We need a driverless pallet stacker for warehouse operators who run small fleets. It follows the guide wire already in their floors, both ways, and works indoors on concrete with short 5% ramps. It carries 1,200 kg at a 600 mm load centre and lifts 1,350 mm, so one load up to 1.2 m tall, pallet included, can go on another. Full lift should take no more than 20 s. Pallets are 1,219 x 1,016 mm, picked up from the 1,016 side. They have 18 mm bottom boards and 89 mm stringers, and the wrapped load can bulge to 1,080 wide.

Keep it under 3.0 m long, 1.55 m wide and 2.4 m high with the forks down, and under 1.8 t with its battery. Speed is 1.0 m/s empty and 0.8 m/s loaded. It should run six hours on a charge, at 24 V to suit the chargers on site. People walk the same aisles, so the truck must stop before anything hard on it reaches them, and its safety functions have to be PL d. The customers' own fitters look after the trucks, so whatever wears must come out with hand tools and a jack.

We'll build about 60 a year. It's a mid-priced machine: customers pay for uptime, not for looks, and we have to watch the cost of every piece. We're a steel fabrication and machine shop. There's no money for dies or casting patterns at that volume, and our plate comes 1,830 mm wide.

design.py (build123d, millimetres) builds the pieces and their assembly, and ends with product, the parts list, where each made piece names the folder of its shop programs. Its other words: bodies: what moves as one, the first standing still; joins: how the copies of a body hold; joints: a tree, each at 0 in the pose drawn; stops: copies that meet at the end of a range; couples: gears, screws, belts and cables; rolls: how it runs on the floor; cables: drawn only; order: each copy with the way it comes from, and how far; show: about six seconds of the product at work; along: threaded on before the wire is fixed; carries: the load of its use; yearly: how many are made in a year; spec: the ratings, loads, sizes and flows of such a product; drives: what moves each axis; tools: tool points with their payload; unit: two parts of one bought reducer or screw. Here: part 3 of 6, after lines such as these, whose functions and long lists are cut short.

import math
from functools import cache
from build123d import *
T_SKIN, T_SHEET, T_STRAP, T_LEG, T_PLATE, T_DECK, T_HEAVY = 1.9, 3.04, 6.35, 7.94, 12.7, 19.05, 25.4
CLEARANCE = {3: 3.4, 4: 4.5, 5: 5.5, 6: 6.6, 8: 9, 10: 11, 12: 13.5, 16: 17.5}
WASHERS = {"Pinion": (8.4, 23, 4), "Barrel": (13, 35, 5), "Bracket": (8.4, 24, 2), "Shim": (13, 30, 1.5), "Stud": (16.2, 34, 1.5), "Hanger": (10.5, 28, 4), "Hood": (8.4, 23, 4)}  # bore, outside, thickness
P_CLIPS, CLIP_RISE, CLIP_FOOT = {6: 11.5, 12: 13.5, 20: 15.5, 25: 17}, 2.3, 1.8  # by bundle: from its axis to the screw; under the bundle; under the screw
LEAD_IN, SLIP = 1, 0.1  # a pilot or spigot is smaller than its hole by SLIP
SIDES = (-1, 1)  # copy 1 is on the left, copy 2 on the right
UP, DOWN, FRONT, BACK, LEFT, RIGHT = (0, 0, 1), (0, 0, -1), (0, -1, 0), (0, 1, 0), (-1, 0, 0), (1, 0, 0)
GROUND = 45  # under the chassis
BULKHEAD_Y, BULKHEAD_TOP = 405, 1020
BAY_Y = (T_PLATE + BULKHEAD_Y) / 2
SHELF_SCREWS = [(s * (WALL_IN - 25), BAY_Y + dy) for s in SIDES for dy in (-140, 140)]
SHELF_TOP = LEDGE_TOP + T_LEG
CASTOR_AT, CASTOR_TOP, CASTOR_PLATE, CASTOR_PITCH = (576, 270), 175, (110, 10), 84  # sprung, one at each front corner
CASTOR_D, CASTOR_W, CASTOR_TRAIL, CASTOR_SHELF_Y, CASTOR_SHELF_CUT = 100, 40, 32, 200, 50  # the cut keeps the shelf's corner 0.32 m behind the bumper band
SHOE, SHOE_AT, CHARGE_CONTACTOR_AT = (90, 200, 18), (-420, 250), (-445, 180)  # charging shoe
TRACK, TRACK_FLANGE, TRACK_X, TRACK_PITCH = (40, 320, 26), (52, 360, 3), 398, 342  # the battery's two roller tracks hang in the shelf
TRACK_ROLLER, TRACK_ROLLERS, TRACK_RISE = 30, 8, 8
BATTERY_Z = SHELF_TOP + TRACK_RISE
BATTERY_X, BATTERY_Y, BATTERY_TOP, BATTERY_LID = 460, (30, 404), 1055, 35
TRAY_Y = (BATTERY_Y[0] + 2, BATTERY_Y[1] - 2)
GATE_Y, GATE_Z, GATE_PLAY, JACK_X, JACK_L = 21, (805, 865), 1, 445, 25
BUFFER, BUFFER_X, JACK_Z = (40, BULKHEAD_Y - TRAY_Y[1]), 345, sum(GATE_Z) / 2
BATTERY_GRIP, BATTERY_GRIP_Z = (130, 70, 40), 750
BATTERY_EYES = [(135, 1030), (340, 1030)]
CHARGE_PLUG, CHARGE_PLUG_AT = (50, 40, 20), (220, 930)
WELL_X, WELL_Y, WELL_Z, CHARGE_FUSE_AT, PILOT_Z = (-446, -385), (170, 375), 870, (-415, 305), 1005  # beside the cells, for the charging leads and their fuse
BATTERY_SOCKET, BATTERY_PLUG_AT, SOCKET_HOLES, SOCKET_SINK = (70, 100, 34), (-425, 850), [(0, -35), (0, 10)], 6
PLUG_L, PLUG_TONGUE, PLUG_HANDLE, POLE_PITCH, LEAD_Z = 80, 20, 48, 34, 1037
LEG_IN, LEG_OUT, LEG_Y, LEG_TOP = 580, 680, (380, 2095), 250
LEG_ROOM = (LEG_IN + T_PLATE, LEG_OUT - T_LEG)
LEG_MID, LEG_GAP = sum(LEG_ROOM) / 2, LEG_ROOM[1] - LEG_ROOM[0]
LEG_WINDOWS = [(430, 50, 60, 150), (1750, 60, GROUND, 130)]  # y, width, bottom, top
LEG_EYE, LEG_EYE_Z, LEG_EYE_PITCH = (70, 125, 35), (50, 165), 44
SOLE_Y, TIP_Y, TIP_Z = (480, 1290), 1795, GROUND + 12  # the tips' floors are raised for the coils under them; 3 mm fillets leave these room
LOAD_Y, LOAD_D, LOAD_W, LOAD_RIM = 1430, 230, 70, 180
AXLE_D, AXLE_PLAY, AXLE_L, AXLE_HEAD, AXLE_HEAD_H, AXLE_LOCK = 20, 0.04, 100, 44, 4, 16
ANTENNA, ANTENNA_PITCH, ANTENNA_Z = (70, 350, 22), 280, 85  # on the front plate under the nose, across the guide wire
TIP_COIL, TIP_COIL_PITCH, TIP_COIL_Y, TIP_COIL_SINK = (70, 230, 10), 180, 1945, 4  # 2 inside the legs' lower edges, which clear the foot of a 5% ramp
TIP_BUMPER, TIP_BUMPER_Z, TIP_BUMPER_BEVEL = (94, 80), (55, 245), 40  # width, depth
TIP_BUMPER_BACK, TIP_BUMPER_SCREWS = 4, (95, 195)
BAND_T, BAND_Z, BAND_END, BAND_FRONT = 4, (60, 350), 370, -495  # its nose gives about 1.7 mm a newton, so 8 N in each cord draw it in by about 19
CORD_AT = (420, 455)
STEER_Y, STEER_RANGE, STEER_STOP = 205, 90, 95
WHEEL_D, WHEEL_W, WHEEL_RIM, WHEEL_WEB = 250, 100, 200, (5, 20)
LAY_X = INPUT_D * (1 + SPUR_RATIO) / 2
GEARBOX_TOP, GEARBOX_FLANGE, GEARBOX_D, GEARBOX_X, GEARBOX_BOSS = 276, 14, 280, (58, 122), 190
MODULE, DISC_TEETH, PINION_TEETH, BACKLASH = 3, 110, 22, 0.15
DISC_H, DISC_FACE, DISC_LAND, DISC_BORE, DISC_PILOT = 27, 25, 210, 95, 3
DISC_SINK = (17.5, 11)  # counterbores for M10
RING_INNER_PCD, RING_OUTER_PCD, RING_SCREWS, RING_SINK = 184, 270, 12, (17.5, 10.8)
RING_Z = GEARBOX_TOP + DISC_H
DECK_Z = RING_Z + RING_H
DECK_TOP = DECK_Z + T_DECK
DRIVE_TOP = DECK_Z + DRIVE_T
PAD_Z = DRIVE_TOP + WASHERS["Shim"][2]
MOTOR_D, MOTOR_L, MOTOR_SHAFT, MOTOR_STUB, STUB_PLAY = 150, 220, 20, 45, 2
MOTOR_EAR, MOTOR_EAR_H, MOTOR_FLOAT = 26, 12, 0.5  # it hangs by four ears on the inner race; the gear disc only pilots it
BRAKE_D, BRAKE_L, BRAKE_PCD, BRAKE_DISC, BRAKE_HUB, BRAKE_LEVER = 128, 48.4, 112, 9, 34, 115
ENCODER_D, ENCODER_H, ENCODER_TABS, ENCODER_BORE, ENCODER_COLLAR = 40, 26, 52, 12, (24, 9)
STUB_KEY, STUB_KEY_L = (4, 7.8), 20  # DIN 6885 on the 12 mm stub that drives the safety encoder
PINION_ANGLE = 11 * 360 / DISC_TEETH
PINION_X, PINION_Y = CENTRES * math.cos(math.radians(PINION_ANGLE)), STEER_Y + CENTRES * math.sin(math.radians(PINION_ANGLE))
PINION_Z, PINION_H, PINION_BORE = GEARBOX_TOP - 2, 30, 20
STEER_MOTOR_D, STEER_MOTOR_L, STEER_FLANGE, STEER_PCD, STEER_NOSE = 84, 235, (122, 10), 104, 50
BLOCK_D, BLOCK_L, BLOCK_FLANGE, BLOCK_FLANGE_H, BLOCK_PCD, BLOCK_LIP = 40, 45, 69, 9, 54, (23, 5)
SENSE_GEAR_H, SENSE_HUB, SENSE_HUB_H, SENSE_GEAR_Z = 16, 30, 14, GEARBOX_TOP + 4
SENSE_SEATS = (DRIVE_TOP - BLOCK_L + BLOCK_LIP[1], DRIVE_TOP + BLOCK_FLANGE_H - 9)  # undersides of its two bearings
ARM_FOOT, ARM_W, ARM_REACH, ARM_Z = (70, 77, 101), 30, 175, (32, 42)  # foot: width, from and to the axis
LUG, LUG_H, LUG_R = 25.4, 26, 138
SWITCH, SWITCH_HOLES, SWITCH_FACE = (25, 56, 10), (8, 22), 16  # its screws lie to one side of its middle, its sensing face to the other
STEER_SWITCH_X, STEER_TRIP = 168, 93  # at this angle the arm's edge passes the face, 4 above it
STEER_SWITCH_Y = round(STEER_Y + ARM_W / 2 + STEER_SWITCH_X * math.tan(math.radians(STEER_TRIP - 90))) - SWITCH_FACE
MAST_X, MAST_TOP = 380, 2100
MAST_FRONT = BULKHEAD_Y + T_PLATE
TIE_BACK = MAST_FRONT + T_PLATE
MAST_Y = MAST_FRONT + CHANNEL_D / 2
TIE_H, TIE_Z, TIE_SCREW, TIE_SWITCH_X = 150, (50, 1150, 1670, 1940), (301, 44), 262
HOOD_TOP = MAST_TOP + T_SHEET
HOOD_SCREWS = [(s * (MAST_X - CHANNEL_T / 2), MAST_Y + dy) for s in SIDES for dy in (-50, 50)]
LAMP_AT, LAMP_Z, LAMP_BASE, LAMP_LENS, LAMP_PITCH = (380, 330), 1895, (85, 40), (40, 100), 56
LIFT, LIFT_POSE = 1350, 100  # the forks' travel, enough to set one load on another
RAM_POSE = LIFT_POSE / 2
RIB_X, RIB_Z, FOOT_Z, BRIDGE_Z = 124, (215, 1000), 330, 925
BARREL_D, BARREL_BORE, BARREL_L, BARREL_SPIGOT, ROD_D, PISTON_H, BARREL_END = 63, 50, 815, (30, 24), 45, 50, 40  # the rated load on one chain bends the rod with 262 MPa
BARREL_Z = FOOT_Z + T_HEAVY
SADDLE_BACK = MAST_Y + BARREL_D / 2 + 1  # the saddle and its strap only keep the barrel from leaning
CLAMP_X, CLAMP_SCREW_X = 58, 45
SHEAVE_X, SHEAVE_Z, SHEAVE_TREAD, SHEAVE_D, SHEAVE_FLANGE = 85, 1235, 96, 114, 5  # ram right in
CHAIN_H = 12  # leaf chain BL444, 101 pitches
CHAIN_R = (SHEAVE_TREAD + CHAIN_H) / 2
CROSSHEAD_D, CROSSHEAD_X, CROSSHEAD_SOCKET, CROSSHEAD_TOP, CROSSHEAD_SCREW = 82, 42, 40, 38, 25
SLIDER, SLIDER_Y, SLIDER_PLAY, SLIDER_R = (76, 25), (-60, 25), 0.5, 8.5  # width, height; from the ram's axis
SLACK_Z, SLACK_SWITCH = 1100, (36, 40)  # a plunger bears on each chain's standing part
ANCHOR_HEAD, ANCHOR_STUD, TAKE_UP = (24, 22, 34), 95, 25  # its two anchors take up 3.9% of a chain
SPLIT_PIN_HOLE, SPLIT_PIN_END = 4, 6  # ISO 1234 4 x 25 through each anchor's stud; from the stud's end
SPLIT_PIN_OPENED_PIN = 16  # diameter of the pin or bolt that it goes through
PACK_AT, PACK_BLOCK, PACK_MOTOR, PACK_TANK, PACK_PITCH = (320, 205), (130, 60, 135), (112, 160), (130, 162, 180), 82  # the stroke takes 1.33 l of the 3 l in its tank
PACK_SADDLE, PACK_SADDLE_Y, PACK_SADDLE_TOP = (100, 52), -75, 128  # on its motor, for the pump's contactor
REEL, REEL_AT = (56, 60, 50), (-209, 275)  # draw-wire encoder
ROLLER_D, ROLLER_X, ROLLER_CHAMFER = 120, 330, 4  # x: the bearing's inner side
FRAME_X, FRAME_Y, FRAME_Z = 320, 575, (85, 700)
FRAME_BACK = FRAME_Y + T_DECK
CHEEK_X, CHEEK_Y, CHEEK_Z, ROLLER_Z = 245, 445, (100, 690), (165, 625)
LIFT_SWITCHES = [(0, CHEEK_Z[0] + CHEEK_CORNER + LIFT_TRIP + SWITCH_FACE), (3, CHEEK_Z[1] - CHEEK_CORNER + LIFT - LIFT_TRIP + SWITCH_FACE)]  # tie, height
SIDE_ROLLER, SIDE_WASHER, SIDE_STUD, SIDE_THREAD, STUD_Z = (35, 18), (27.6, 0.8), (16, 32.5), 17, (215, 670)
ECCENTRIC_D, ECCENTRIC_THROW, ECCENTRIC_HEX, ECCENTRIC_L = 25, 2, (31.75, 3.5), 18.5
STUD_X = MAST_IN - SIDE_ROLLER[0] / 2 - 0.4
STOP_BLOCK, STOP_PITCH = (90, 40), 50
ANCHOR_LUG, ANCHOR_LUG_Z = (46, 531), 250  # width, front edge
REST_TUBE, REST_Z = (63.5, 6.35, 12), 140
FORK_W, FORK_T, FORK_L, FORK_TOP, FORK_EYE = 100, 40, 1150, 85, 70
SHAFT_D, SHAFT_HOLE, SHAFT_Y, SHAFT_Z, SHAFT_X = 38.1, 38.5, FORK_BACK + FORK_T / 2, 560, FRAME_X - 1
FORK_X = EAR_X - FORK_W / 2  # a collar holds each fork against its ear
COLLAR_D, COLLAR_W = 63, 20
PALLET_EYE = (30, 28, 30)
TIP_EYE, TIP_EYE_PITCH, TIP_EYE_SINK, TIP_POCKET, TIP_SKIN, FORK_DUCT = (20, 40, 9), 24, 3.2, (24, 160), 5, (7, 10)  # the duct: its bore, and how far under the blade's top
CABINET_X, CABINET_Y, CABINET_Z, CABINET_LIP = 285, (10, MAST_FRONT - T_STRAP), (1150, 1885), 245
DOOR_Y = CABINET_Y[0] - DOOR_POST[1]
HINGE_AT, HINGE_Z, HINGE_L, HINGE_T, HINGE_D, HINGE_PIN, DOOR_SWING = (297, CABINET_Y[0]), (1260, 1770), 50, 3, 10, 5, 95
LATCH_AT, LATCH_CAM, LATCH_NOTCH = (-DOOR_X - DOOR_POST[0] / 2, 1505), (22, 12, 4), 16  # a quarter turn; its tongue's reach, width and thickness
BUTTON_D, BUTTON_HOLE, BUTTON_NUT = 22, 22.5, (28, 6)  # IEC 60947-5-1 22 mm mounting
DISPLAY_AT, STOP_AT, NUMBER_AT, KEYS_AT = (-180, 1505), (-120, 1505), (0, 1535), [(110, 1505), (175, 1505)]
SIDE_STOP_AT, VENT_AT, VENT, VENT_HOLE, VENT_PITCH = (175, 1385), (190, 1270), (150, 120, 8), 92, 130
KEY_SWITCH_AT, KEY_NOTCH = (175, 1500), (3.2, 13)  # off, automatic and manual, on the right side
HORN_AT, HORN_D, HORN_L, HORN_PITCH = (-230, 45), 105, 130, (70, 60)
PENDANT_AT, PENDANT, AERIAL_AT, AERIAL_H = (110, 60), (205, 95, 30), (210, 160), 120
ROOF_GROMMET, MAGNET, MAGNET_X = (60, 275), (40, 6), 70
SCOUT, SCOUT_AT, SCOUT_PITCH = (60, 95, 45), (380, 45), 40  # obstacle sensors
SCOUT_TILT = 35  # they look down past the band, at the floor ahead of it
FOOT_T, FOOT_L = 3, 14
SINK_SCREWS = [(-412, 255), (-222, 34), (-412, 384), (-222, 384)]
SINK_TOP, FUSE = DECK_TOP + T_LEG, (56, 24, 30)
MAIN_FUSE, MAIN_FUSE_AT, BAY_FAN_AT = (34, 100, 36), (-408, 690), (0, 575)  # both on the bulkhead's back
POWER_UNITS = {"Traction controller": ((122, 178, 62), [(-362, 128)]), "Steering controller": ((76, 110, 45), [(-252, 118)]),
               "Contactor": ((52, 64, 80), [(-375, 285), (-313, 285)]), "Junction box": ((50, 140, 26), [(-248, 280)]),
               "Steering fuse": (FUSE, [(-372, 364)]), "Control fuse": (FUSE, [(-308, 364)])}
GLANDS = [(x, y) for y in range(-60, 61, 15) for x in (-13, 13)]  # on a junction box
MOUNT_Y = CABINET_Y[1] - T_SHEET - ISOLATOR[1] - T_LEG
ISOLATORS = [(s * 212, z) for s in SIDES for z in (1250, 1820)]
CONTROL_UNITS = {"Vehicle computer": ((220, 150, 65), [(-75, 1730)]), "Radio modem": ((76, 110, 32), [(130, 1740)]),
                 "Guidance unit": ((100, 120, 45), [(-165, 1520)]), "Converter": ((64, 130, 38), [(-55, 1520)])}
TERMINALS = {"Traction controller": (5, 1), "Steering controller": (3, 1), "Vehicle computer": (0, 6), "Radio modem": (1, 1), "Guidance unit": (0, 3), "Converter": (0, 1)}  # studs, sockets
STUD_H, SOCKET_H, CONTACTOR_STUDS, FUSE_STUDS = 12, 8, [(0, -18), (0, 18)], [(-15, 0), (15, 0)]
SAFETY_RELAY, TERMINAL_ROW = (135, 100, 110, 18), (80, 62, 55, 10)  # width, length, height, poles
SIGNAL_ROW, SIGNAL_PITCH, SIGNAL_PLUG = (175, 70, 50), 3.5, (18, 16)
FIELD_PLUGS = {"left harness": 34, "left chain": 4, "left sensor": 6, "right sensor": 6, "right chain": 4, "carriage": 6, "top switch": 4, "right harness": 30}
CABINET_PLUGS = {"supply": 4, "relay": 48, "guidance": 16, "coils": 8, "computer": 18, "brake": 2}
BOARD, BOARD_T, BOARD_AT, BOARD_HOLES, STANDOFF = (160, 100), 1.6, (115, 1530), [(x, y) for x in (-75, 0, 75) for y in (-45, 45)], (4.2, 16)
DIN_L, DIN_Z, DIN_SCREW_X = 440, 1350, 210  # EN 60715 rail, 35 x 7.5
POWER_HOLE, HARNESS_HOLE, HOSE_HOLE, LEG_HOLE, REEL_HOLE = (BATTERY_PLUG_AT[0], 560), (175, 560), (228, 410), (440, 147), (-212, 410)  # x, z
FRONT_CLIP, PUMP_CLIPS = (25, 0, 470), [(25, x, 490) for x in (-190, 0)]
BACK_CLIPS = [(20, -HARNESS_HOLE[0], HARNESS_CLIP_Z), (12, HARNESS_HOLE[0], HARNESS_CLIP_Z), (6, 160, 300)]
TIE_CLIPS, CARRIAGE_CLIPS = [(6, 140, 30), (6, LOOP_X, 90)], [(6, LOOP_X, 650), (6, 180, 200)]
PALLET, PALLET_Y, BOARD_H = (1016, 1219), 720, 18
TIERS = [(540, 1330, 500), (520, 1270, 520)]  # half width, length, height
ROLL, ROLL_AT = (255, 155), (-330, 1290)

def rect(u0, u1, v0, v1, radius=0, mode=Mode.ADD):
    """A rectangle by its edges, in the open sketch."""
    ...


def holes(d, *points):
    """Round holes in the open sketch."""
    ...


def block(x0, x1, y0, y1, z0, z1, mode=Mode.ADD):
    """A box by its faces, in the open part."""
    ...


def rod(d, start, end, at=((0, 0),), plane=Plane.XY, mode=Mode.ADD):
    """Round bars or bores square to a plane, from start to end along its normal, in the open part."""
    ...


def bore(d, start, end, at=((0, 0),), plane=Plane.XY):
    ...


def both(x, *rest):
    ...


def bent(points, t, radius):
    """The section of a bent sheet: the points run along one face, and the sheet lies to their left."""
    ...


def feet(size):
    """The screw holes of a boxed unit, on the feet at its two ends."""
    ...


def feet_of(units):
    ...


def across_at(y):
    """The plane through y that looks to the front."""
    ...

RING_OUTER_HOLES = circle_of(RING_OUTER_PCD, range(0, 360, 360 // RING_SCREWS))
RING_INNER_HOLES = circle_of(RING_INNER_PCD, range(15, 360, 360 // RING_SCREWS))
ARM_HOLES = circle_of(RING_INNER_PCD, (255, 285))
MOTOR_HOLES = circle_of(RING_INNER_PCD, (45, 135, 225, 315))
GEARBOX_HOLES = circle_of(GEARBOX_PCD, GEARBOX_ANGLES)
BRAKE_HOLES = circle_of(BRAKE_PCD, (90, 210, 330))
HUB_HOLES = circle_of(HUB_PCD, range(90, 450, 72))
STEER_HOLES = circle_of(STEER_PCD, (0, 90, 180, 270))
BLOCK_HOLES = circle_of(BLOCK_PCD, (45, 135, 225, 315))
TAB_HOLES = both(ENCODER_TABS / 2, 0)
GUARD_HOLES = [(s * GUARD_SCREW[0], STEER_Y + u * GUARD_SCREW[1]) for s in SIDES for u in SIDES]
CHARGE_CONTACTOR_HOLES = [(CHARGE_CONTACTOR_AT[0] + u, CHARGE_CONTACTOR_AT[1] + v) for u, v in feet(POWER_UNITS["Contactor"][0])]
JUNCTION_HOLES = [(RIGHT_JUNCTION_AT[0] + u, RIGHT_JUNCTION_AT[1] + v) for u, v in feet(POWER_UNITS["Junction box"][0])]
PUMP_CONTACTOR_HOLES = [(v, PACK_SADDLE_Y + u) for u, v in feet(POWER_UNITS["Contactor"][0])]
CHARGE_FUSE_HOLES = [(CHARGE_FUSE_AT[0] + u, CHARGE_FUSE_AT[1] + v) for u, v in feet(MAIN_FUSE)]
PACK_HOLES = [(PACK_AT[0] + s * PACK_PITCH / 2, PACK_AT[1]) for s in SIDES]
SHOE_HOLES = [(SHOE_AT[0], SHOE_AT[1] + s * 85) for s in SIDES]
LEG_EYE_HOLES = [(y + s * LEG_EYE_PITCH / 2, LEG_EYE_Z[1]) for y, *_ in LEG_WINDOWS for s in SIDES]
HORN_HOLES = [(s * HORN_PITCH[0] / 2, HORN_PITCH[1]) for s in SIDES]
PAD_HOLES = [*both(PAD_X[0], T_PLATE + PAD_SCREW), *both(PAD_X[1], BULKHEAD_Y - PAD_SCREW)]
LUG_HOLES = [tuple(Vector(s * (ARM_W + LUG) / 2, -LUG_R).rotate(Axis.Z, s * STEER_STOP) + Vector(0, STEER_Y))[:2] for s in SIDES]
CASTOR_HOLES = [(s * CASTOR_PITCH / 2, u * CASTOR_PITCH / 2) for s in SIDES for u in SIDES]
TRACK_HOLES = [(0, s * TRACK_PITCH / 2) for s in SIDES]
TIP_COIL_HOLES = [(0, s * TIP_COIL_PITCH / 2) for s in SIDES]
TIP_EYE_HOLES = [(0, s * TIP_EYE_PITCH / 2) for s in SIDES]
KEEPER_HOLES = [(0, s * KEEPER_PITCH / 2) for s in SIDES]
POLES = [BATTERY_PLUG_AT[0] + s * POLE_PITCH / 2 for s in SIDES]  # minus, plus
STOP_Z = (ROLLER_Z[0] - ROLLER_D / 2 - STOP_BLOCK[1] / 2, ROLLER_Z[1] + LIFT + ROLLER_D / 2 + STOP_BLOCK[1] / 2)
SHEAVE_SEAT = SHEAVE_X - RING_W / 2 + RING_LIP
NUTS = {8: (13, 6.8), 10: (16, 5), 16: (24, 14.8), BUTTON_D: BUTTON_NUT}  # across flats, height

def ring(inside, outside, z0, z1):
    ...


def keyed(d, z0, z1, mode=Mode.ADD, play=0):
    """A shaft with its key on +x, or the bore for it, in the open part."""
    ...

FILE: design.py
def make_encoder_hub():
    d, h = ENCODER_COLLAR
    with BuildPart() as hub:
        rod(18, 1, ENCODER_H + h)
        rod(d, ENCODER_H + 0.1, ENCODER_H + h)
        bore(ENCODER_BORE, 0, ENCODER_H + h)
        bore(4, 0, d / 2, [(0, ENCODER_H + h / 2)], Plane.YZ)
    return hub.part


def make_keyed_encoder_hub():
    """The key drives it; its set screw only holds it endwise."""
    (w, top), plain = STUB_KEY, make_encoder_hub()
    with BuildPart() as hub:
        add(plain)
        block(-top, 0, -w / 2, w / 2, 0, ENCODER_H + ENCODER_COLLAR[1], Mode.SUBTRACT)
    return hub.part


STEER_DROP = DRIVE_TOP - PINION_Z


def make_steering_case():
    with BuildPart() as case:  # its flange lies on z = 0
        rod(STEER_FLANGE[0], 0, STEER_FLANGE[1])
        rod(STEER_MOTOR_D, 0, 85)  # planetary stages
        rod(STEER_MOTOR_D - 6, 85, STEER_MOTOR_L - 25)
        rod(STEER_MOTOR_D - 20, 85, STEER_MOTOR_L)  # speed encoder
        rod(STEER_NOSE - SLIP, PINION_H + 6 - STEER_DROP, 0)
        bore(25.1, -STEER_DROP, 40)
        bore(CLEARANCE[8], 0, STEER_FLANGE[1], STEER_HOLES)
    return case.part


def make_steering_output():
    with BuildPart() as shaft:
        rod(25, PINION_H - STEER_DROP, 40)
        keyed(PINION_BORE, 1 - STEER_DROP, PINION_H - STEER_DROP, play=0.3)
        bore(8, -STEER_DROP, 22 - STEER_DROP)
    return shaft.part


# ======== Bought parts: lift
def make_barrel():
    with BuildPart() as barrel:  # it stands on z = 0
        rod(BARREL_D, 0, BARREL_L)
        rod(BARREL_D + 7, BARREL_L - 45, BARREL_L)  # gland with rod seal and wiper
        rod(BARREL_SPIGOT[0] - SLIP, -BARREL_SPIGOT[1], 0)
        bore(12, -BARREL_SPIGOT[1], 4)
        rod(22, 0, BARREL_D / 2 + 22, [(0, HOSE_HOLE[1] - BARREL_Z)], Plane.YZ)  # G 1/4 port with the hose-burst valve
        bore(BARREL_BORE + 0.1, BARREL_END, BARREL_END + PISTON_H + LIFT / 2)
        bore(ROD_D + 0.1, BARREL_END, BARREL_L)
    return barrel.part


ROD_L = SHEAVE_Z - CROSSHEAD_D / 2 + CROSSHEAD_SOCKET - BARREL_Z - BARREL_END


def make_ram():
    with BuildPart() as ram:
        rod(BARREL_BORE, 0, PISTON_H)
        rod(ROD_D, 0, ROD_L)
        chamfer(ram.edges().group_by(Axis.Z)[-1], LEAD_IN)
    return ram.part


def make_chain_anchor():
    w, depth, h = ANCHOR_HEAD
    with BuildPart() as anchor:  # the stud hangs from z = 0
        block(-w / 2, w / 2, -depth / 2, depth / 2, 0, h)
        for x in (-7, 0, 7):  # the chain's plates lie in these slots
            block(x - 2, x + 2, -depth / 2, depth / 2, h - 20, h, Mode.SUBTRACT)
        rod(5, -w / 2 - 2, w / 2 + 2, [(0, h - 9)], Plane.YZ)
        rod(16, -ANCHOR_STUD, 0)
        bore(SPLIT_PIN_HOLE, -w / 2, w / 2, [(0, SPLIT_PIN_END - ANCHOR_STUD)], Plane.YZ)
    return anchor.part


def make_power_pack():
    (w, depth, h), (tank_w, tank_l, tank_h), (saddle_w, saddle_l) = PACK_BLOCK, PACK_TANK, PACK_SADDLE
    with BuildPart() as pack:  # its valve block stands on z = 0
        with BuildSketch(Plane.XY.offset(2)):
            rect(-tank_w / 2, tank_w / 2, depth / 2, depth / 2 + tank_l, 8)
        extrude(amount=tank_h)
        block(-w / 2, w / 2, -depth / 2, depth / 2, 0, h)
        rod(PACK_MOTOR[0], 0, depth / 2 + PACK_MOTOR[1] - 10, [(0, h / 2)], Plane.XZ)
        block(-saddle_w / 2, saddle_w / 2, PACK_SADDLE_Y - saddle_l / 2, PACK_SADDLE_Y + saddle_l / 2, h / 2, PACK_SADDLE_TOP)
        rod(32, tank_h, tank_h + 22, [(0, depth / 2 + tank_l - 35)])  # filler and breather
        rod(34, h, h + 55, [(30, 0)])  # lowering solenoid
        rod(20, h, h + 28, [(-45, 0)])  # relief valve
        rod(27, h, h + 50, [(-10, 0)])  # load switch
        rod(22, 0, HOSE_HOLE[0] - PACK_AT[0] - 11, [(0, HOSE_HOLE[1] - DECK_TOP)], Plane.YZ)  # G 1/4 banjo fitting
        rod(10, h / 2, h + 2, both(18, -130))  # motor terminals
        bore(10, 0, 20, both(PACK_PITCH / 2, 0))
        bore(5, PACK_SADDLE_TOP - 12, PACK_SADDLE_TOP, PUMP_CONTACTOR_HOLES)
    return pack.part


TIP_EYE_Y = FORK_T / 2 + FORK_L - TIP_POCKET[1] + TIP_EYE[1] / 2 + 10  # from the hanger shaft
FORK_TAPS = [(x, TIP_EYE_Y + y) for x, y in TIP_EYE_HOLES]

def make_fork():
    heel, sole, tip = FORK_T / 2, FORK_TOP - FORK_T - SHAFT_Z, FORK_T / 2 + FORK_L
    top = sole + FORK_T
    with BuildPart() as fork:  # it hangs from the x axis
        with BuildSketch(Plane.YZ) as side:
            Polygon((-heel, 0), (-heel, sole), (tip - 600, sole), (tip, top - 10), (tip, top), (heel, top), (heel, 0), align=None)
            fillet(side.vertices().sort_by_distance((-heel, sole))[0], 50)
            fillet(side.vertices().sort_by_distance((heel, top))[0], 16)
            Circle(FORK_EYE / 2)
            holes(SHAFT_HOLE, (0, 0))
        extrude(amount=FORK_W / 2, both=True)
        fillet(fork.edges().filter_by(Axis.Z).group_by(Axis.Y)[-1], 30)
        chamfer([edge for edge in fork.edges().filter_by(GeomType.CIRCLE) if abs(edge.radius - SHAFT_HOLE / 2) < 0.01], LEAD_IN)
        block(-TIP_POCKET[0] / 2, TIP_POCKET[0] / 2, tip - TIP_POCKET[1], tip, sole, top - TIP_SKIN, Mode.SUBTRACT)
        bore(FORK_DUCT[0], heel, TIP_POCKET[1] - tip, [(0, top - FORK_DUCT[1])], Plane.XZ)
        bore(3, top - TIP_SKIN, top, FORK_TAPS)
    return fork.part


def make_fork_eye():
    w, length, h = TIP_EYE
    with BuildPart() as eye:
        block(-w / 2, w / 2, -length / 2, length / 2, 0, h)
        bore(CLEARANCE[3], 0, h, TIP_EYE_HOLES)
        bore(6.2, h - TIP_EYE_SINK, h, TIP_EYE_HOLES)
    return eye.part


def make_side_stud():
    (d, length), (washer, t), width = SIDE_STUD, SIDE_WASHER, SIDE_ROLLER[1]
    with BuildPart() as stud:  # its shoulder lies on z = 0
        rod(d, -length, 0)
        rod(washer, 0, width + 2 * t)
        add(ring(20, washer + 1, t, width + t), mode=Mode.SUBTRACT)
        with BuildSketch(Plane.XY.offset(width + 2 * t)):
            RegularPolygon(4, 6, major_radius=False)
        extrude(amount=-6, mode=Mode.SUBTRACT)
    return stud.part


def make_side_roller():
    """The thick outer ring, with its needles."""
    return ring(20.1, SIDE_ROLLER[0], SIDE_WASHER[1] + 0.05, SIDE_WASHER[1] + SIDE_ROLLER[1] - 0.05)


def make_wire_eye():
    with BuildPart() as eye:
        rod(8, -13, 0)
        rod(16, 0, 5)
        rod(18, -2, 2, [(0, 13)], Plane.YZ)
        bore(8, -2, 2, [(0, 14)], Plane.YZ)
    return eye.part


# ======== Bought parts: electrics
def boxed(size):
    """A unit's case on its two feet, in the open part."""
    w, length, h = size
    block(-w / 2, w / 2, -length / 2, length / 2, 0, h)
    block(-w / 2, w / 2, -length / 2 - FOOT_L, length / 2 + FOOT_L, 0, FOOT_T)
    bore(CLEARANCE[5], 0, FOOT_T, feet(size))


def unit_size(name):
    return {**POWER_UNITS, **CONTROL_UNITS}[name][0]


def row(count, pitch, y):
    return [((k - (count - 1) / 2) * pitch, y) for k in range(count)]


def studs_of(name):
    return row(TERMINALS[name][0], 26, unit_size(name)[1] / 2 - 16)


def sockets_of(name):
    return row(TERMINALS[name][1], 32, 15 - unit_size(name)[1] / 2)


def ribbed_unit(name):
    """A boxed unit with cooling ribs, power studs along its +y end and sockets along its -y end."""
    w, length, h = unit_size(name)
    with BuildPart() as unit:
        boxed((w, length, h))
        with Locations((0, 0, h)):
            with GridLocations(10, 0, int(w / 10) - 1, 1):
                Box(4, length - 70, 8, mode=Mode.SUBTRACT)
        for place in studs_of(name):
            rod(12, h, h + STUD_H, [place])
        for x, y in sockets_of(name):
            block(x - 12, x + 12, y - 7, y + 7, h, h + SOCKET_H)
    return unit.part


def make_traction_controller():
    return ribbed_unit("Traction controller")


def make_steering_controller():
    return ribbed_unit("Steering controller")


def make_vehicle_computer():
    return ribbed_unit("Vehicle computer")


def make_radio_modem():
    return ribbed_unit("Radio modem")


def make_guidance_unit():
    return ribbed_unit("Guidance unit")


def make_converter():
    return ribbed_unit("Converter")


def studded_unit(size, studs):
    with BuildPart() as unit:
        boxed(size)
        rod(12, size[2], size[2] + STUD_H, studs)
    return unit.part


def make_contactor():
    return studded_unit(unit_size("Contactor"), CONTACTOR_STUDS)


def make_fuse():
    return studded_unit(FUSE, FUSE_STUDS)


def make_main_fuse():
    """Under its cover are two M8 studs, 61 apart."""
    with BuildPart() as holder:
        boxed(MAIN_FUSE)
        chamfer(holder.edges().group_by(Axis.Z)[-1], 4)
    return holder.part


def make_junction_box():
    return studded_unit(unit_size("Junction box"), GLANDS)


def make_height_encoder():
    with BuildPart() as reel:
        boxed(REEL)
        rod(40, REEL[2], REEL[2] + 25)
        rod(10, 0, -REEL[1] / 2 - 8, [(REEL[0] / 2 - 6, REEL[2] - 6)], Plane.XZ)  # the wire leaves here
    return reel.part


def make_pallet_sensor():
    with BuildPart() as eye:
        boxed(PALLET_EYE)
        rod(18, 0, PALLET_EYE[0] / 2 + 8, [(0, PALLET_EYE[2] / 2 + 2)], Plane.YZ)
    return eye.part


def make_battery_socket():
    w, length, h = BATTERY_SOCKET
    with BuildPart() as socket:
        block(-w / 2, w / 2, -length / 2, length / 2, 0, h)
        block(4 - w / 2, w / 2 - 4, length / 2 - PLUG_TONGUE, length / 2, 4, h - 4, Mode.SUBTRACT)
        bore(CLEARANCE[5], 0, h, SOCKET_HOLES)
        bore(10, h - SOCKET_SINK, h, SOCKET_HOLES)
    return socket.part


def make_battery_plug():
    """Only its contacts' springs hold it: its handle pulls it up out of the socket."""
    w, length, h = BATTERY_SOCKET
    top = length / 2 + PLUG_L
    with BuildPart() as plug:
        block(-w / 2, w / 2, length / 2, top, 1, h)
        block(4.05 - w / 2, w / 2 - 4.05, length / 2 - PLUG_TONGUE, length / 2, 4.05, h - 4.05)
        block(-w / 2, w / 2, top - 30, top - 12, h, h + PLUG_HANDLE)
        block(5 - w / 2, w / 2 - 5, top - 30, top - 12, h, h + PLUG_HANDLE - 14, Mode.SUBTRACT)
    return plug.part


def make_charge_plug():
    """Its leads and its pilot pair pass through the tray's wall behind it."""
    w, length, h = CHARGE_PLUG
    with BuildPart() as plug:
        boxed(CHARGE_PLUG)
        block(-w / 2, w / 2, -1, 1, h - 3, h, Mode.SUBTRACT)
        block(-1.5, 1.5, -length / 2, length / 2, h - 3, h, Mode.SUBTRACT)
    return plug.part


def make_roller_track():
    (w, length, depth), (flange_w, flange_l, t) = TRACK, TRACK_FLANGE
    axles = [(y, TRACK_RISE - TRACK_ROLLER / 2) for y, _ in row(TRACK_ROLLERS, (length - 6) / TRACK_ROLLERS, 0)]
    with BuildPart() as track:  # the shelf's top lies on z = 0
        block(-w / 2, w / 2, -length / 2, length / 2, -depth, 0)
        block(-flange_w / 2, flange_w / 2, -flange_l / 2, flange_l / 2, 0, t)
        block(3 - w / 2, w / 2 - 3, 3 - length / 2, length / 2 - 3, 3 - depth, t, Mode.SUBTRACT)
        rod(10, -w / 2, w / 2, axles, Plane.YZ)
        rod(TRACK_ROLLER, 4 - w / 2, w / 2 - 4, axles, Plane.YZ)
        bore(CLEARANCE[6], 0, t, TRACK_HOLES)
    return track.part


def make_battery():
    (y0, y1), top, (w, h, depth), grip = BATTERY_Y, BATTERY_TOP - BATTERY_Z, BATTERY_GRIP, BATTERY_GRIP_Z - BATTERY_Z
    with BuildPart() as battery:  # twelve cells in a steel tray, under its lid
        block(-BATTERY_X, BATTERY_X, *TRAY_Y, 0, top)
        block(-BATTERY_X - 2, BATTERY_X + 2, y0, y1, top - BATTERY_LID, top)
        fillet(battery.edges().filter_by(Axis.Z), 5)
        chamfer(battery.edges().group_by(Axis.Z)[-1], 2)
        for s in SIDES:
            bore(30, s * (BATTERY_X - 40), s * (BATTERY_X + 2), [(y, z - BATTERY_Z) for y, z in BATTERY_EYES], Plane.YZ)  # lifting holes
        block(-w / 2, w / 2, y0, y0 + depth, grip - h / 2, grip + h / 2, Mode.SUBTRACT)
        rod(14, -w / 2, w / 2, [(y0 + 11, grip)], Plane.YZ)  # the bar that it is drawn out by
        bore(28, 0, 25, [(x, LEAD_Z - BATTERY_Z) for x in POLES], across_at(y1))  # its leads have their slack under the lid
        block(*WELL_X, *WELL_Y, WELL_Z - BATTERY_Z, top, Mode.SUBTRACT)
        bore(5, WELL_Z - BATTERY_Z - 12, WELL_Z - BATTERY_Z, CHARGE_FUSE_HOLES)
        bore(30, -BATTERY_X, WELL_X[0], [(CHARGE_PLUG_AT[0], CHARGE_PLUG_AT[1] - BATTERY_Z)], Plane.YZ)
        bore(8, 0, y1 - WELL_Y[1], [(BATTERY_PLUG_AT[0], PILOT_Z - BATTERY_Z)], across_at(y1))
        bore(5, -BATTERY_X, 12 - BATTERY_X, [(CHARGE_PLUG_AT[0] + u, CHARGE_PLUG_AT[1] - BATTERY_Z + v) for u, v in feet(CHARGE_PLUG)], Plane.YZ)
    return battery.part


def make_charging_shoe():
    w, length, h = SHOE
    with BuildPart() as shoe:
        block(-w / 2, w / 2, -length / 2, length / 2, 0, h - 4)
        for s in SIDES:
            block(s * 14, s * 38, 10 - length / 2, length / 2 - 10, 0, h)
        bore(CLEARANCE[6], 0, h, [(0, y - SHOE_AT[1]) for _, y in SHOE_HOLES])
    return shoe.part


def make_antenna():
    w, length, h = ANTENNA
    points = [(0, s * ANTENNA_PITCH / 2) for s in SIDES]
    with BuildPart() as antenna:
        block(-w / 2, w / 2, -length / 2, length / 2, 0, h)
        chamfer(antenna.edges().group_by(Axis.Z)[-1], 5)
        bore(CLEARANCE[6], 0, h, points)
        bore(13, 12, h, points)
    return antenna.part


def make_tip_coil():
    w, length, h = TIP_COIL
    with BuildPart() as coil:
        block(-w / 2, w / 2, -length / 2, length / 2, 0, h)
        chamfer(coil.edges().group_by(Axis.Z)[-1], 5)
        bore(CLEARANCE[5], 0, h, TIP_COIL_HOLES)
        bore(11, h - TIP_COIL_SINK, h, TIP_COIL_HOLES)
    return coil.part


def make_tip_bumper():
    (w, depth), (z0, z1), bevel = TIP_BUMPER, TIP_BUMPER_Z, TIP_BUMPER_BEVEL
    points = [(0, z) for z in TIP_BUMPER_SCREWS]
    with BuildPart() as bumper:  # its backing plate lies on y = 0
        with BuildSketch(Plane.YZ):
            Polygon((0, z0), (depth, z0), (depth, z1 - bevel), (depth - bevel, z1), (0, z1), align=None)
        extrude(amount=w / 2, both=True)
        fillet([edge for edge in bumper.edges() if abs(edge.center().X) > w / 4 and edge.center().Y > 1], 10)
        bore(CLEARANCE[6], 0, -depth, points, Plane.XZ)
        bore(13, -TIP_BUMPER_BACK, -depth, points, Plane.XZ)
    return bumper.part


def make_leg_eye():
    w, h, depth = LEG_EYE
    with BuildPart() as eye:  # it looks along -z; its screws lie on the x axis
        block(-w / 2, w / 2, LEG_EYE_Z[0] - LEG_EYE_Z[1], LEG_EYE_Z[0] - LEG_EYE_Z[1] + h, 0, depth)
        bore(5, 0, 15, both(LEG_EYE_PITCH / 2, 0))
    return eye.part


def make_limit_switch():
    w, length, h = SWITCH
    points = [(0, v) for v in SWITCH_HOLES]
    with BuildPart() as switch:
        block(-w / 2, w / 2, -length / 2, length / 2, 0, h)
        bore(CLEARANCE[5], 0, h, points)
        bore(10, h - 3, h, points)
        bore(18, h - 0.3, h, [(0, -SWITCH_FACE)])  # sensing face
    return switch.part


def make_obstacle_sensor():
    (w, length, h), tilt = SCOUT, math.radians(SCOUT_TILT)
    nose = h * math.tan(tilt)
    face = Plane((0, -(length + nose) / 2, h / 2), RIGHT, (0, -math.cos(tilt), -math.sin(tilt)))
    with BuildPart() as sensor:
        with BuildSketch(Plane.YZ):
            Polygon((-length / 2, 0), (length / 2, 0), (length / 2, h), (-length / 2 - nose, h), align=None)
        extrude(amount=w / 2, both=True)
        fillet(sensor.edges().filter_by(Axis.Y), 4)
        bore(22, -3, 0, both(14, 0), face)
        bore(6, 0, 15, [(0, s * SCOUT_PITCH / 2) for s in SIDES])
    return sensor.part


def make_cord_switch():
    with BuildPart() as switch:  # it stands behind z = 0, and the cord pulls on its eye
        rod(36, -65, 0)
        rod(BUTTON_D, 0, T_PLATE + 9)
        rod(14, -2, 2, [(0, T_PLATE + 14)], Plane.YZ)
        bore(6, -2, 2, [(0, T_PLATE + 15)], Plane.YZ)
    return switch.part


def make_slack_switch():
    (d, length), reach = SLACK_SWITCH, MAST_Y - CHAIN_R - CHAIN_H / 2 - MAST_FRONT
    with BuildPart() as switch:  # it stands behind z = 0
        rod(d, -length, 0)
        rod(BUTTON_D, 0, T_SHEET + 8)
        rod(10, 0, reach - 3)
        rod(18, reach - 3, reach)
    return switch.part


def make_key_switch():
    with BuildPart() as switch:  # the panel's face lies on z = 0
        rod(30, 0, 9)
        chamfer(switch.edges().group_by(Axis.Z)[-1], 1.5)
        rod(BUTTON_D, -14, 0)
        rod(BUTTON_D - 3, -60, 0)
        block(-1.5, 1.5, 0, KEY_NOTCH[1] - 0.3, -2.4, 0)  # its lug sits in the hole's notch
        bore(19, 2, 9)
    return switch.part


def make_switch_key():
    with BuildPart() as key:  # with the lock's plug
        rod(19, 2, 10)
        block(-1, 1, -4, 4, 10, 24)
        with BuildSketch(Plane.YZ):
            rect(-12, 12, 22, 42, 7)
            holes(5, (0, 37))
        extrude(amount=1, both=True)
    return key.part


def panel_unit(w, h, rise):
    with BuildPart() as unit:  # the panel's face lies on z = 0
        with BuildSketch():
            RectangleRounded(w, h, 3)
        extrude(amount=rise)
        block(4 - w / 2, w / 2 - 4, 4 - h / 2, h / 2 - 4, rise - 1, rise, Mode.SUBTRACT)
        rod(BUTTON_D, -14, 0)
        rod(BUTTON_D - 3, -32, 0)
    return unit.part


def make_text_display():
    return panel_unit(80, 50, 7)


def make_number_display():
    w, h, rise = 75, 35, 7
    with BuildPart() as display:
        add(panel_unit(w, h, rise))
        block(-3, 3, -h / 2, h / 2, 0, rise)  # between its two windows
    return display.part


def make_key():
    return panel_unit(40, 50, 9)


def make_stop_body():
    with BuildPart() as body:
        rod(29.5, 0, 11)
        rod(BUTTON_D, -14, 0)
        rod(BUTTON_D - 3, -45, 0)
    return body.part


def make_stop_head():
    with BuildPart() as head:
        rod(36, 16, 30)
        fillet(head.edges().group_by(Axis.Z)[-1], 8)
        rod(18, 11, 16)
    return head.part


def make_aerial():
    with BuildPart() as aerial:
        rod(28, 0, 6)
        rod(10, 6, 24)
        rod(4, 24, AERIAL_H)
        rod(BUTTON_D, -14, 0)
    return aerial.part


def make_vent():
    w, h, rise = VENT
    with BuildPart() as vent:
        with BuildSketch():
            RectangleRounded(w, h, 5)
            holes(CLEARANCE[4], *both(VENT_PITCH / 2, 0))
        extrude(amount=rise)
        with BuildSketch():
            RectangleRounded(VENT_HOLE - 1, VENT_HOLE - 1, 3)
        extrude(amount=-35)
        bore(VENT_HOLE - 8, -35, 0)
        with GridLocations(0, 11, 1, 9):
            Box(VENT_PITCH - 22, 5, 2 * rise, align=(Align.CENTER, Align.CENTER, Align.MIN), mode=Mode.SUBTRACT)
    return vent.part


def make_horn():
    axis = [(0, HORN_D / 2 + 2)]
    with BuildPart() as horn:  # its foot lies on z = 0
        rod(HORN_D, HORN_L / 2, -HORN_L / 4, axis, Plane.XZ)
        fillet(horn.edges().filter_by(GeomType.CIRCLE), 8)
        rod(HORN_D / 2, 0, -HORN_L / 2 - 25, axis, Plane.XZ)
        block(-HORN_PITCH[0] / 2 - 10, HORN_PITCH[0] / 2 + 10, -30, HORN_PITCH[1] + 10, 0, FOOT_T)
        block(-25, 25, -25, 25, 0, 15)
        bore(HORN_D - 24, HORN_L / 2 - 10, HORN_L / 2, axis, Plane.XZ)
        bore(CLEARANCE[5], 0, FOOT_T, HORN_HOLES)
    return horn.part


def make_horn_lens():
    with BuildPart() as lens:
        rod(38, 0, 10)
        fillet(lens.edges().group_by(Axis.Z)[-1], 6)
    return lens.part


def make_pendant():
    w, depth, h = PENDANT
    stick = Plane((14 - w / 2, -12, h - 4), z_dir=(math.sin(math.radians(22)), 0, math.cos(math.radians(22))))
    with BuildPart() as pendant:
        block(-w / 2, w / 2, -depth / 2, depth / 2, 0, h)
        fillet(pendant.edges().filter_by(Axis.Z), 10)
        bore(MAGNET[0] + 0.1, 0, MAGNET[1], both(MAGNET_X, 0))
        block(-75, -35, depth / 2, depth / 2 + 8, 6, h - 6)  # enabling switch
        rod(18, 0, 65, plane=stick)
        with Locations(stick.offset(74).location):
            Sphere(25)
    return pendant.part


def make_lamp_base():
    with BuildPart() as base:  # it hangs under z = 0
        rod(LAMP_BASE[0], -LAMP_BASE[1], 0)
        chamfer(base.edges().group_by(Axis.Z)[0], 12)
        bore(5, -15, 0, both(LAMP_PITCH / 2, 0))
    return base.part


def make_lamp_lens():
    with BuildPart() as lens:
        rod(LAMP_LENS[0], -LAMP_LENS[1], 0)
        fillet(lens.edges().group_by(Axis.Z)[0], 8)
    return lens.part


def make_din_rail():
    with BuildPart() as rail:
        with BuildSketch(Plane.YZ):
            add(bent([(-17.5, 6.5), (-13.5, 6.5), (-13.5, 0), (13.5, 0), (13.5, 6.5), (17.5, 6.5)], 1, 0.3))
        extrude(amount=DIN_L / 2, both=True)
        bore(CLEARANCE[5], 0, 1, both(DIN_SCREW_X, 0))
    return rail.part


def on_rail(width, length, height):
    """A case whose foot grips the rail's lips, in the open part."""
    block(-width / 2, width / 2, -length / 2, length / 2, 4, height)
    block(-width / 2, width / 2, -17.5, 17.5, 6.5, 7.5, Mode.SUBTRACT)
    block(-width / 2, width / 2, -15.5, 15.5, 4, 6.5, Mode.SUBTRACT)


def rail_unit(width, length, height, count):
    with BuildPart() as unit:
        on_rail(width, length, height)
        with Locations((0, 0, height)):
            with GridLocations(width / count, length - 16, count, 2):
                Box(4, 5, 10, mode=Mode.SUBTRACT)
    return unit.part


def make_safety_relay():
    return rail_unit(*SAFETY_RELAY)


def make_terminal_row():
    return rail_unit(*TERMINAL_ROW)


def signal_plugs(side):
    """The middle and the width of each plug along one side of the signal terminals."""
    x, y, plugs = -SIGNAL_ROW[0] / 2, side * (SIGNAL_ROW[1] - SIGNAL_PLUG[0]) / 2, {}
    for name, count in (CABINET_PLUGS if side > 0 else FIELD_PLUGS).items():
        width = count / 2 * SIGNAL_PITCH
        plugs[name], x = (x + width / 2, y, width), x + width
    return plugs


def make_signal_terminals():
    (length, rise), top = SIGNAL_PLUG, SIGNAL_ROW[2]
    with BuildPart() as terminals:
        on_rail(*SIGNAL_ROW)
        for x, y, width in [plug for s in SIDES for plug in signal_plugs(s).values()]:
            block(x - width / 2 + 0.3, x + width / 2 - 0.3, y - length / 2, y + length / 2, top, top + rise)
    return terminals.part


# ======== What the truck carries
def make_pallet():
    w, length = PALLET
    with BuildPart() as pallet:
        for x in (19 - w / 2, 0, w / 2 - 19):
            block(x - 19, x + 19, 0, length, BOARD_H, FORK_TOP)
        for count, z in ((7, FORK_TOP), (3, 0)):
            for y in (k * (length - 130) / (count - 1) for k in range(count)):
                block(-w / 2, w / 2, y, y + 130, z, z + BOARD_H)
    return pallet.part


def make_cartons():
    with BuildPart() as stack:
        z = 0
        for half, length, height in TIERS:
            with Locations((0, length / 2, z + height / 2)):
                Box(2 * half - 12, length - 12, height)
                with GridLocations(half, length / 3, 2, 3):
                    with Locations((0, 0, -height / 4), (0, 0, height / 4)):
                        Box(half - 4, length / 3 - 4, height / 2 - 4)
            z += height
    return stack.part


def make_film_roll():
    return ring(76, ROLL[0], 0, ROLL[1])


# ======== Where the copies go
def facing(point, way, across=None):
    """A place whose z points along way and whose x points along across."""
    return Location(Plane(point, across or (BACK if way[0] else RIGHT), way))


def out(s):
    return (s, 0, 0)


def each(places, shape):
    return [place * shape for place in places]


def on(place, points, z=0, way=UP):
    return [place * facing((u, v, z), way) for u, v in points]


ORIGIN = Location()
STEER = Pos(0, STEER_Y, 0)
DISC, SLEW = STEER * Pos(0, 0, GEARBOX_TOP), STEER * Pos(0, 0, RING_Z)
MOTOR = SLEW * Pos(0, 0, DISC_PILOT)
BRAKE, LAYSHAFT = MOTOR * Pos(0, 0, MOTOR_L), DISC * Pos(LAY_X, 0, 0)
DRIVE_WHEEL = facing((0, STEER_Y, WHEEL_D / 2), RIGHT)
STEER_MOTOR, SENSE = Pos(PINION_X, PINION_Y, DRIVE_TOP), Pos(-PINION_X, PINION_Y, DRIVE_TOP)
MESH, SENSE_MESH = Rot(0, 0, PINION_ANGLE + 180 / PINION_TEETH), Rot(0, 0, 180 - PINION_ANGLE + 180 / PINION_TEETH)
PINION = Pos(PINION_X, PINION_Y, PINION_Z) * MESH
SENSE_GEAR = Pos(-PINION_X, PINION_Y, SENSE_GEAR_Z) * SENSE_MESH
ENCODERS = [BRAKE * Pos(0, 0, BRAKE_L), SENSE * Pos(0, 0, BLOCK_FLANGE_H)]
SENSE_BEARINGS = [Pos(-PINION_X, PINION_Y, z) for z in SENSE_SEATS]
PADS = [facing((x, y, PAD_Z), UP, RIGHT if y < STEER_Y else LEFT) for x, y in PAD_HOLES]
CASTORS = [Pos(s * CASTOR_AT[0], CASTOR_AT[1], CASTOR_TOP) for s in SIDES]
CASTOR_WHEELS = [castor * facing((0, CASTOR_TRAIL, CASTOR_D / 2 - CASTOR_TOP), RIGHT) for castor in CASTORS]
TRACKS = [Pos(s * TRACK_X, BAY_Y, SHELF_TOP) for s in SIDES]
LOAD_WHEELS = [facing((s * LEG_MID, LOAD_Y, LOAD_D / 2), RIGHT) for s in SIDES]
LOAD_BEARINGS = [wheel * facing((0, 0, -s * LOAD_W / 2), (0, 0, s)) for wheel in LOAD_WHEELS for s in SIDES]
AXLES = [facing((s * LEG_OUT, LOAD_Y, LOAD_D / 2), out(-s), UP) for s in SIDES]
LEG_EYES = [facing((s * LEG_ROOM[1], y, LEG_EYE_Z[1]), out(-s), (0, -s, 0)) for s in SIDES for y, *_ in LEG_WINDOWS]
NOSE_ANTENNA = facing((0, 0, ANTENNA_Z), FRONT, UP)
TIP_COILS = [facing((s * LEG_MID, TIP_COIL_Y, TIP_Z), DOWN) for s in SIDES]
CARRIAGE = Pos(0, 0, LIFT_POSE)
CROSSHEAD = facing((0, MAST_Y, SHEAVE_Z + RAM_POSE), LEFT, DOWN)
SLIDER_SEAT = Pos(0, MAST_Y, SHEAVE_Z + RAM_POSE + CROSSHEAD_TOP)
SLACK_SWITCHES = [facing((s * SHEAVE_X, MAST_FRONT, SLACK_Z), BACK) for s in SIDES]
ROLLERS = [CARRIAGE * facing((s * ROLLER_X, MAST_Y, z), out(s)) for s in SIDES for z in ROLLER_Z]
SHEAVES = [facing((s * SHEAVE_SEAT, MAST_Y, SHEAVE_Z + RAM_POSE), out(s)) for s in SIDES]
STUDS = [CARRIAGE * facing((s * STUD_X, FRAME_Y - WASHERS["Stud"][2], z), FRONT) for s in SIDES for z in STUD_Z]
ECCENTRICS = [CARRIAGE * facing((s * STUD_X, FRAME_BACK, z - ECCENTRIC_THROW), FRONT) for s in SIDES for z in STUD_Z]
KEEPERS = [CARRIAGE * facing((s * FRAME_X, SHAFT_Y, SHAFT_Z), out(s)) for s in SIDES]
FORK_EYES = [CARRIAGE * facing((s * FORK_X, SHAFT_Y + TIP_EYE_Y, FORK_TOP - TIP_SKIN), DOWN) for s in SIDES]
COLLARS = [CARRIAGE * facing((s * (FORK_X - FORK_W / 2), SHAFT_Y, SHAFT_Z), out(-s)) for s in SIDES]
ANCHOR_SEATS = [(s * SHEAVE_X, y, z) for y, z in ((MAST_Y - CHAIN_R, BRIDGE_Z), (MAST_Y + CHAIN_R, ANCHOR_LUG_Z + LIFT_POSE)) for s in SIDES]  # undersides
ANCHOR_RISE = T_HEAVY + NUTS[16][1] + TAKE_UP
SPLIT_PINS = [facing((x - math.copysign(SPLIT_PIN_OPENED_PIN / 2, x), y, z + ANCHOR_RISE - ANCHOR_STUD + SPLIT_PIN_END), out(-math.copysign(1, x))) for x, y, z in ANCHOR_SEATS]
SWITCHES = [*[facing((s * STEER_SWITCH_X, STEER_SWITCH_Y, DRIVE_TOP), UP, LEFT) for s in SIDES], *[facing((TIE_SWITCH_X, TIE_BACK, z), BACK, LEFT) for _, z in LIFT_SWITCHES]]
CHARGE_CONTACTOR = Pos(*CHARGE_CONTACTOR_AT, GROUND + T_PLATE)
PACK = Pos(*PACK_AT, DECK_TOP)
PUMP_CONTACTOR = PACK * Pos(0, PACK_SADDLE_Y, PACK_SADDLE_TOP) * Rot(0, 0, 90)
CLIPS = [(FRONT_CLIP[0], facing((FRONT_CLIP[1], T_PLATE, FRONT_CLIP[2]), BACK)), *[(d, facing((x, BULKHEAD_Y, z), FRONT, DOWN)) for d, x, z in PUMP_CLIPS],
         *[(d, facing((x, MAST_FRONT, z), BACK)) for d, x, z in BACK_CLIPS],
         *[(d, facing((x, TIE_BACK, TIE_Z[k] + z), BACK)) for k, clips in ((1, TIE_CLIPS), (2, TIE_CLIPS[:1]), (3, TIE_CLIPS[:1])) for d, x, z in clips],
         *[(d, CARRIAGE * facing((x, FRAME_Y, z), FRONT)) for d, x, z in CARRIAGE_CLIPS]]
HEIGHT_ENCODER, BATTERY_INLET, FUSE_HOLDER = [facing((x, MAST_FRONT, z), BACK, LEFT) for x, z in (REEL_AT, BATTERY_PLUG_AT, MAIN_FUSE_AT)]
BAY_FAN = facing((BAY_FAN_AT[0], MAST_FRONT, BAY_FAN_AT[1]), BACK)
CHARGE_SOCKET = facing((-BATTERY_X, *CHARGE_PLUG_AT), LEFT, FRONT)
CHARGE_FUSE = Pos(*CHARGE_FUSE_AT, WELL_Z)
PALLET_SENSOR = CARRIAGE * facing((0, FRAME_BACK + REST_TUBE[0] / 2, REST_Z - REST_TUBE[0] / 2), DOWN, BACK)  # it looks at the edge of the pallet's top deck
MOUNT = facing((0, MOUNT_Y, 0), FRONT)
STOP_BOARD = MOUNT * Pos(*BOARD_AT, STANDOFF[1] - T_LEG)
ROOF = Pos(0, 0, CABINET_Z[1])
HORN = ROOF * Pos(*HORN_AT)
LAMPS = [Pos(s * LAMP_AT[0], LAMP_AT[1], LAMP_Z) for s in SIDES]
VENTS = [facing((s * CABINET_X, *VENT_AT), out(s)) for s in SIDES]
PANEL = facing((0, DOOR_Y, 0), FRONT)
HINGES, LATCH = [Pos(*HINGE_AT, z) for z in HINGE_Z], PANEL * Pos(*LATCH_AT)
STOPS = [PANEL * Pos(*STOP_AT), *[facing((s * CABINET_X, *SIDE_STOP_AT), out(s)) for s in SIDES]]
KEY_SWITCH = facing((CABINET_X, *KEY_SWITCH_AT), RIGHT)
HANGER_SEATS = [facing((s * TIE_SCREW[0], CABINET_Y[1], z + TIE_SCREW[1]), FRONT) for z in TIE_Z[1:3] for s in SIDES]
CORD_SWITCHES = [facing((s * CORD_AT[0], T_PLATE, CORD_AT[1]), FRONT) for s in SIDES]
SCOUTS = [Pos(s * SCOUT_AT[0], SCOUT_AT[1], CABINET_Z[0]) for s in SIDES]

BUMPER_FACE = facing((0, BAND_FRONT - BAND_T, 0), FRONT)
LOAD_Z = LIFT_POSE + FORK_TOP + BOARD_H

# Each set of screws: standard, thread, length, and the places of their heads. All go in with medium threadlocker, but for those in nylon-insert nuts.
SCREWS = {
    "Axle screw": ("ISO7380", 5, 10, [axle * facing((AXLE_LOCK, 0, -AXLE_HEAD_H), DOWN) for axle in AXLES]),
    "Castor screw": ("ISO4762", 10, 25, [p for castor in CASTORS for p in on(castor, CASTOR_HOLES, T_PLATE)]),
    "Tip coil screw": ("ISO7380", 5, 12, [p for coil in TIP_COILS for p in on(coil, TIP_COIL_HOLES, TIP_COIL[2] - TIP_COIL_SINK)]),
    "Tip bumper screw": ("ISO4762", 6, 12, [facing((s * LEG_MID, LEG_Y[1] + TIP_BUMPER_BACK, z), BACK) for s in SIDES for z in TIP_BUMPER_SCREWS]),
    "Shoe screw": ("ISO7380", 6, 25, on(ORIGIN, SHOE_HOLES, GROUND - SHOE[2] + 4, DOWN)),
    "Antenna screw": ("ISO4762", 6, 20, on(NOSE_ANTENNA, [(0, s * ANTENNA_PITCH / 2) for s in SIDES], 12)),
    "Leg eye screw": ("ISO7380", 5, 20, [facing((s * LEG_OUT, y, z), out(s)) for s in SIDES for y, z in LEG_EYE_HOLES]),
    "Ring screw": ("ISO4762", 10, 40, on(SLEW, RING_OUTER_HOLES, RING_SINK[1], DOWN)),
    "Disc screw": ("ISO4762", 10, 35, on(DISC, RING_INNER_HOLES, DISC_SINK[1], DOWN)),
    "Motor screw": ("ISO4762", 10, 25, on(STEER, MOTOR_HOLES, DECK_Z + MOTOR_EAR_H)),
    "Lug screw": ("ISO4762", 10, 40, on(ORIGIN, LUG_HOLES, DRIVE_TOP + LUG_H)),
    "Drive screw": ("ISO4762", 12, 35, on(ORIGIN, PAD_HOLES, PAD_Z + T_DECK)),
    "Gearbox screw": ("ISO4762", 10, 35, on(DISC, GEARBOX_HOLES, -GEARBOX_FLANGE, DOWN)),
    "Wheel screw": ("ISO4762", 12, 35, on(DRIVE_WHEEL, HUB_HOLES, WHEEL_WEB[0], DOWN)),
    "Brake screw": ("ISO4762", 6, 60, on(BRAKE, BRAKE_HOLES, BRAKE_L)),
    "Encoder screw": ("ISO4762", 3, 8, [p for e in ENCODERS for p in on(e, TAB_HOLES, 1.5)]),
    "Arm screw": ("ISO4762", 10, 55, on(STEER, ARM_HOLES, DECK_Z + ARM_Z[1])),
    "Gearmotor screw": ("ISO4762", 8, 25, on(STEER_MOTOR, STEER_HOLES, STEER_FLANGE[1])),
    "Pinion screw": ("ISO4762", 8, 20, on(PINION, [(0, 0)], -WASHERS["Pinion"][2], DOWN)),
    "Block screw": ("ISO4762", 5, 20, on(SENSE, BLOCK_HOLES, BLOCK_FLANGE_H)),
    "Gear set screw": ("ISO4026", 5, 10, [SENSE_GEAR * facing((ENCODER_BORE / 2 + 10, 0, -SENSE_HUB_H / 2), RIGHT)]),
    "Encoder set screw": ("ISO4026", 4, 6, [e * facing((ENCODER_BORE / 2 + 6, 0, ENCODER_H + ENCODER_COLLAR[1] / 2), RIGHT) for e in ENCODERS]),
    "Switch screw": ("ISO7380", 5, 16, [p for s in SWITCHES for p in on(s, [(0, v) for v in SWITCH_HOLES], SWITCH[2] - 3)]),
    "Pack screw": ("ISO4762", 10, 35, on(ORIGIN, PACK_HOLES, DECK_Z, DOWN)),
    "Heat plate screw": ("ISO4762", 6, 20, on(ORIGIN, SINK_SCREWS, SINK_TOP)),
    "Power unit screw": ("ISO4762", 5, 10, on(ORIGIN, feet_of(POWER_UNITS), SINK_TOP + FOOT_T)),
    "Junction screw": ("ISO4762", 5, 12, on(ORIGIN, JUNCTION_HOLES, DECK_TOP + FOOT_T)),
    "Contactor screw": ("ISO4762", 5, 12, on(ORIGIN, CHARGE_CONTACTOR_HOLES, GROUND + T_PLATE + FOOT_T) + on(PACK, PUMP_CONTACTOR_HOLES, PACK_SADDLE_TOP + FOOT_T)),
    "Guard screw": ("ISO4762", 5, 10, on(ORIGIN, GUARD_HOLES, DECK_Z - T_SKIN, DOWN)),
    "Clip screw": ("ISO7380", 5, 10, [place * Pos(P_CLIPS[d], 0, CLIP_FOOT) for d, place in CLIPS]),
    "Bulkhead screw": ("ISO4762", 5, 12, on(HEIGHT_ENCODER, feet(REEL), FOOT_T) + on(FUSE_HOLDER, feet(MAIN_FUSE), FOOT_T)),
    "Socket screw": ("ISO4762", 5, 40, on(BATTERY_INLET, SOCKET_HOLES, BATTERY_SOCKET[2] - SOCKET_SINK)),
    "Fan screw": ("ISO7380", 4, 14, on(BAY_FAN, both(VENT_PITCH / 2, 0), VENT[2])),
    "Track screw": ("ISO7380", 6, 10, [p for track in TRACKS for p in on(track, TRACK_HOLES, TRACK_FLANGE[2])]),
    "Charge plug screw": ("ISO4762", 5, 12, on(CHARGE_SOCKET, feet(CHARGE_PLUG), FOOT_T) + on(CHARGE_FUSE, feet(MAIN_FUSE), FOOT_T)),
    "Jack screw": ("ISO4026", 10, JACK_L, [facing((s * JACK_X, TRAY_Y[0] - JACK_L, JACK_Z), FRONT) for s in SIDES]),
    "Shelf screw": ("ISO10642", 8, 25, on(ORIGIN, SHELF_SCREWS, SHELF_TOP - 0.04)),
    "Barrel screw": ("ISO4762", 12, 25, [facing((0, MAST_Y, FOOT_Z - WASHERS["Barrel"][2]), DOWN)]),
    "Clamp screw": ("ISO4762", 8, 25, [facing((s * CLAMP_SCREW_X, SADDLE_BACK + T_LEG, BRIDGE_Z + T_HEAVY / 2), BACK) for s in SIDES]),
    "Crosshead set screw": ("ISO4026", 8, 16, [CROSSHEAD * facing((CROSSHEAD_D / 2 - CROSSHEAD_SOCKET / 2 - 5, -ROD_D / 2 - 16, 0), FRONT)]),
    "Slider screw": ("ISO4762", 8, 45, on(SLIDER_SEAT, both(CROSSHEAD_SCREW, 0), SLIDER[1] + T_STRAP)),
    "Collar set screw": ("ISO4026", 8, 12, [c * facing((SHAFT_D / 2 + 12, 0, COLLAR_W / 2), RIGHT) for c in COLLARS]),
    "Keeper screw": ("ISO4762", 8, 25, [p for keeper in KEEPERS for p in on(keeper, KEEPER_HOLES, T_STRAP)]),
    "Fork eye screw": ("ISO4762", 3, 10, [p for eye in FORK_EYES for p in on(eye, TIP_EYE_HOLES, TIP_EYE[2] - TIP_EYE_SINK)]),
    "Pallet sensor screw": ("ISO4762", 5, 10, on(PALLET_SENSOR, feet(PALLET_EYE), FOOT_T)),
    "Stop screw": ("ISO7380", 10, 35, [facing((s * MAST_X, MAST_Y + u * STOP_PITCH / 2, STOP_Z[1]), out(s)) for s in SIDES for u in SIDES]),
    "Lamp screw": ("ISO4762", 5, 20, [p for lamp in LAMPS for p in on(lamp, both(LAMP_PITCH / 2, 0), T_LEG)]),
    "Hood screw": ("ISO7380", 8, 20, on(ORIGIN, HOOD_SCREWS, HOOD_TOP + WASHERS["Hood"][2])),
    "Cabinet screw": ("ISO4762", 10, 25, [seat * Pos(0, 0, WASHERS["Hanger"][2]) for seat in HANGER_SEATS]),
    "Isolator back screw": ("ISO7380", 6, 10, [facing((x, CABINET_Y[1], z), BACK) for x, z in ISOLATORS]),
    "Isolator screw": ("ISO7380", 6, 14, on(MOUNT, ISOLATORS)),
    "Control unit screw": ("ISO4762", 5, 10, on(MOUNT, feet_of(CONTROL_UNITS), FOOT_T)),
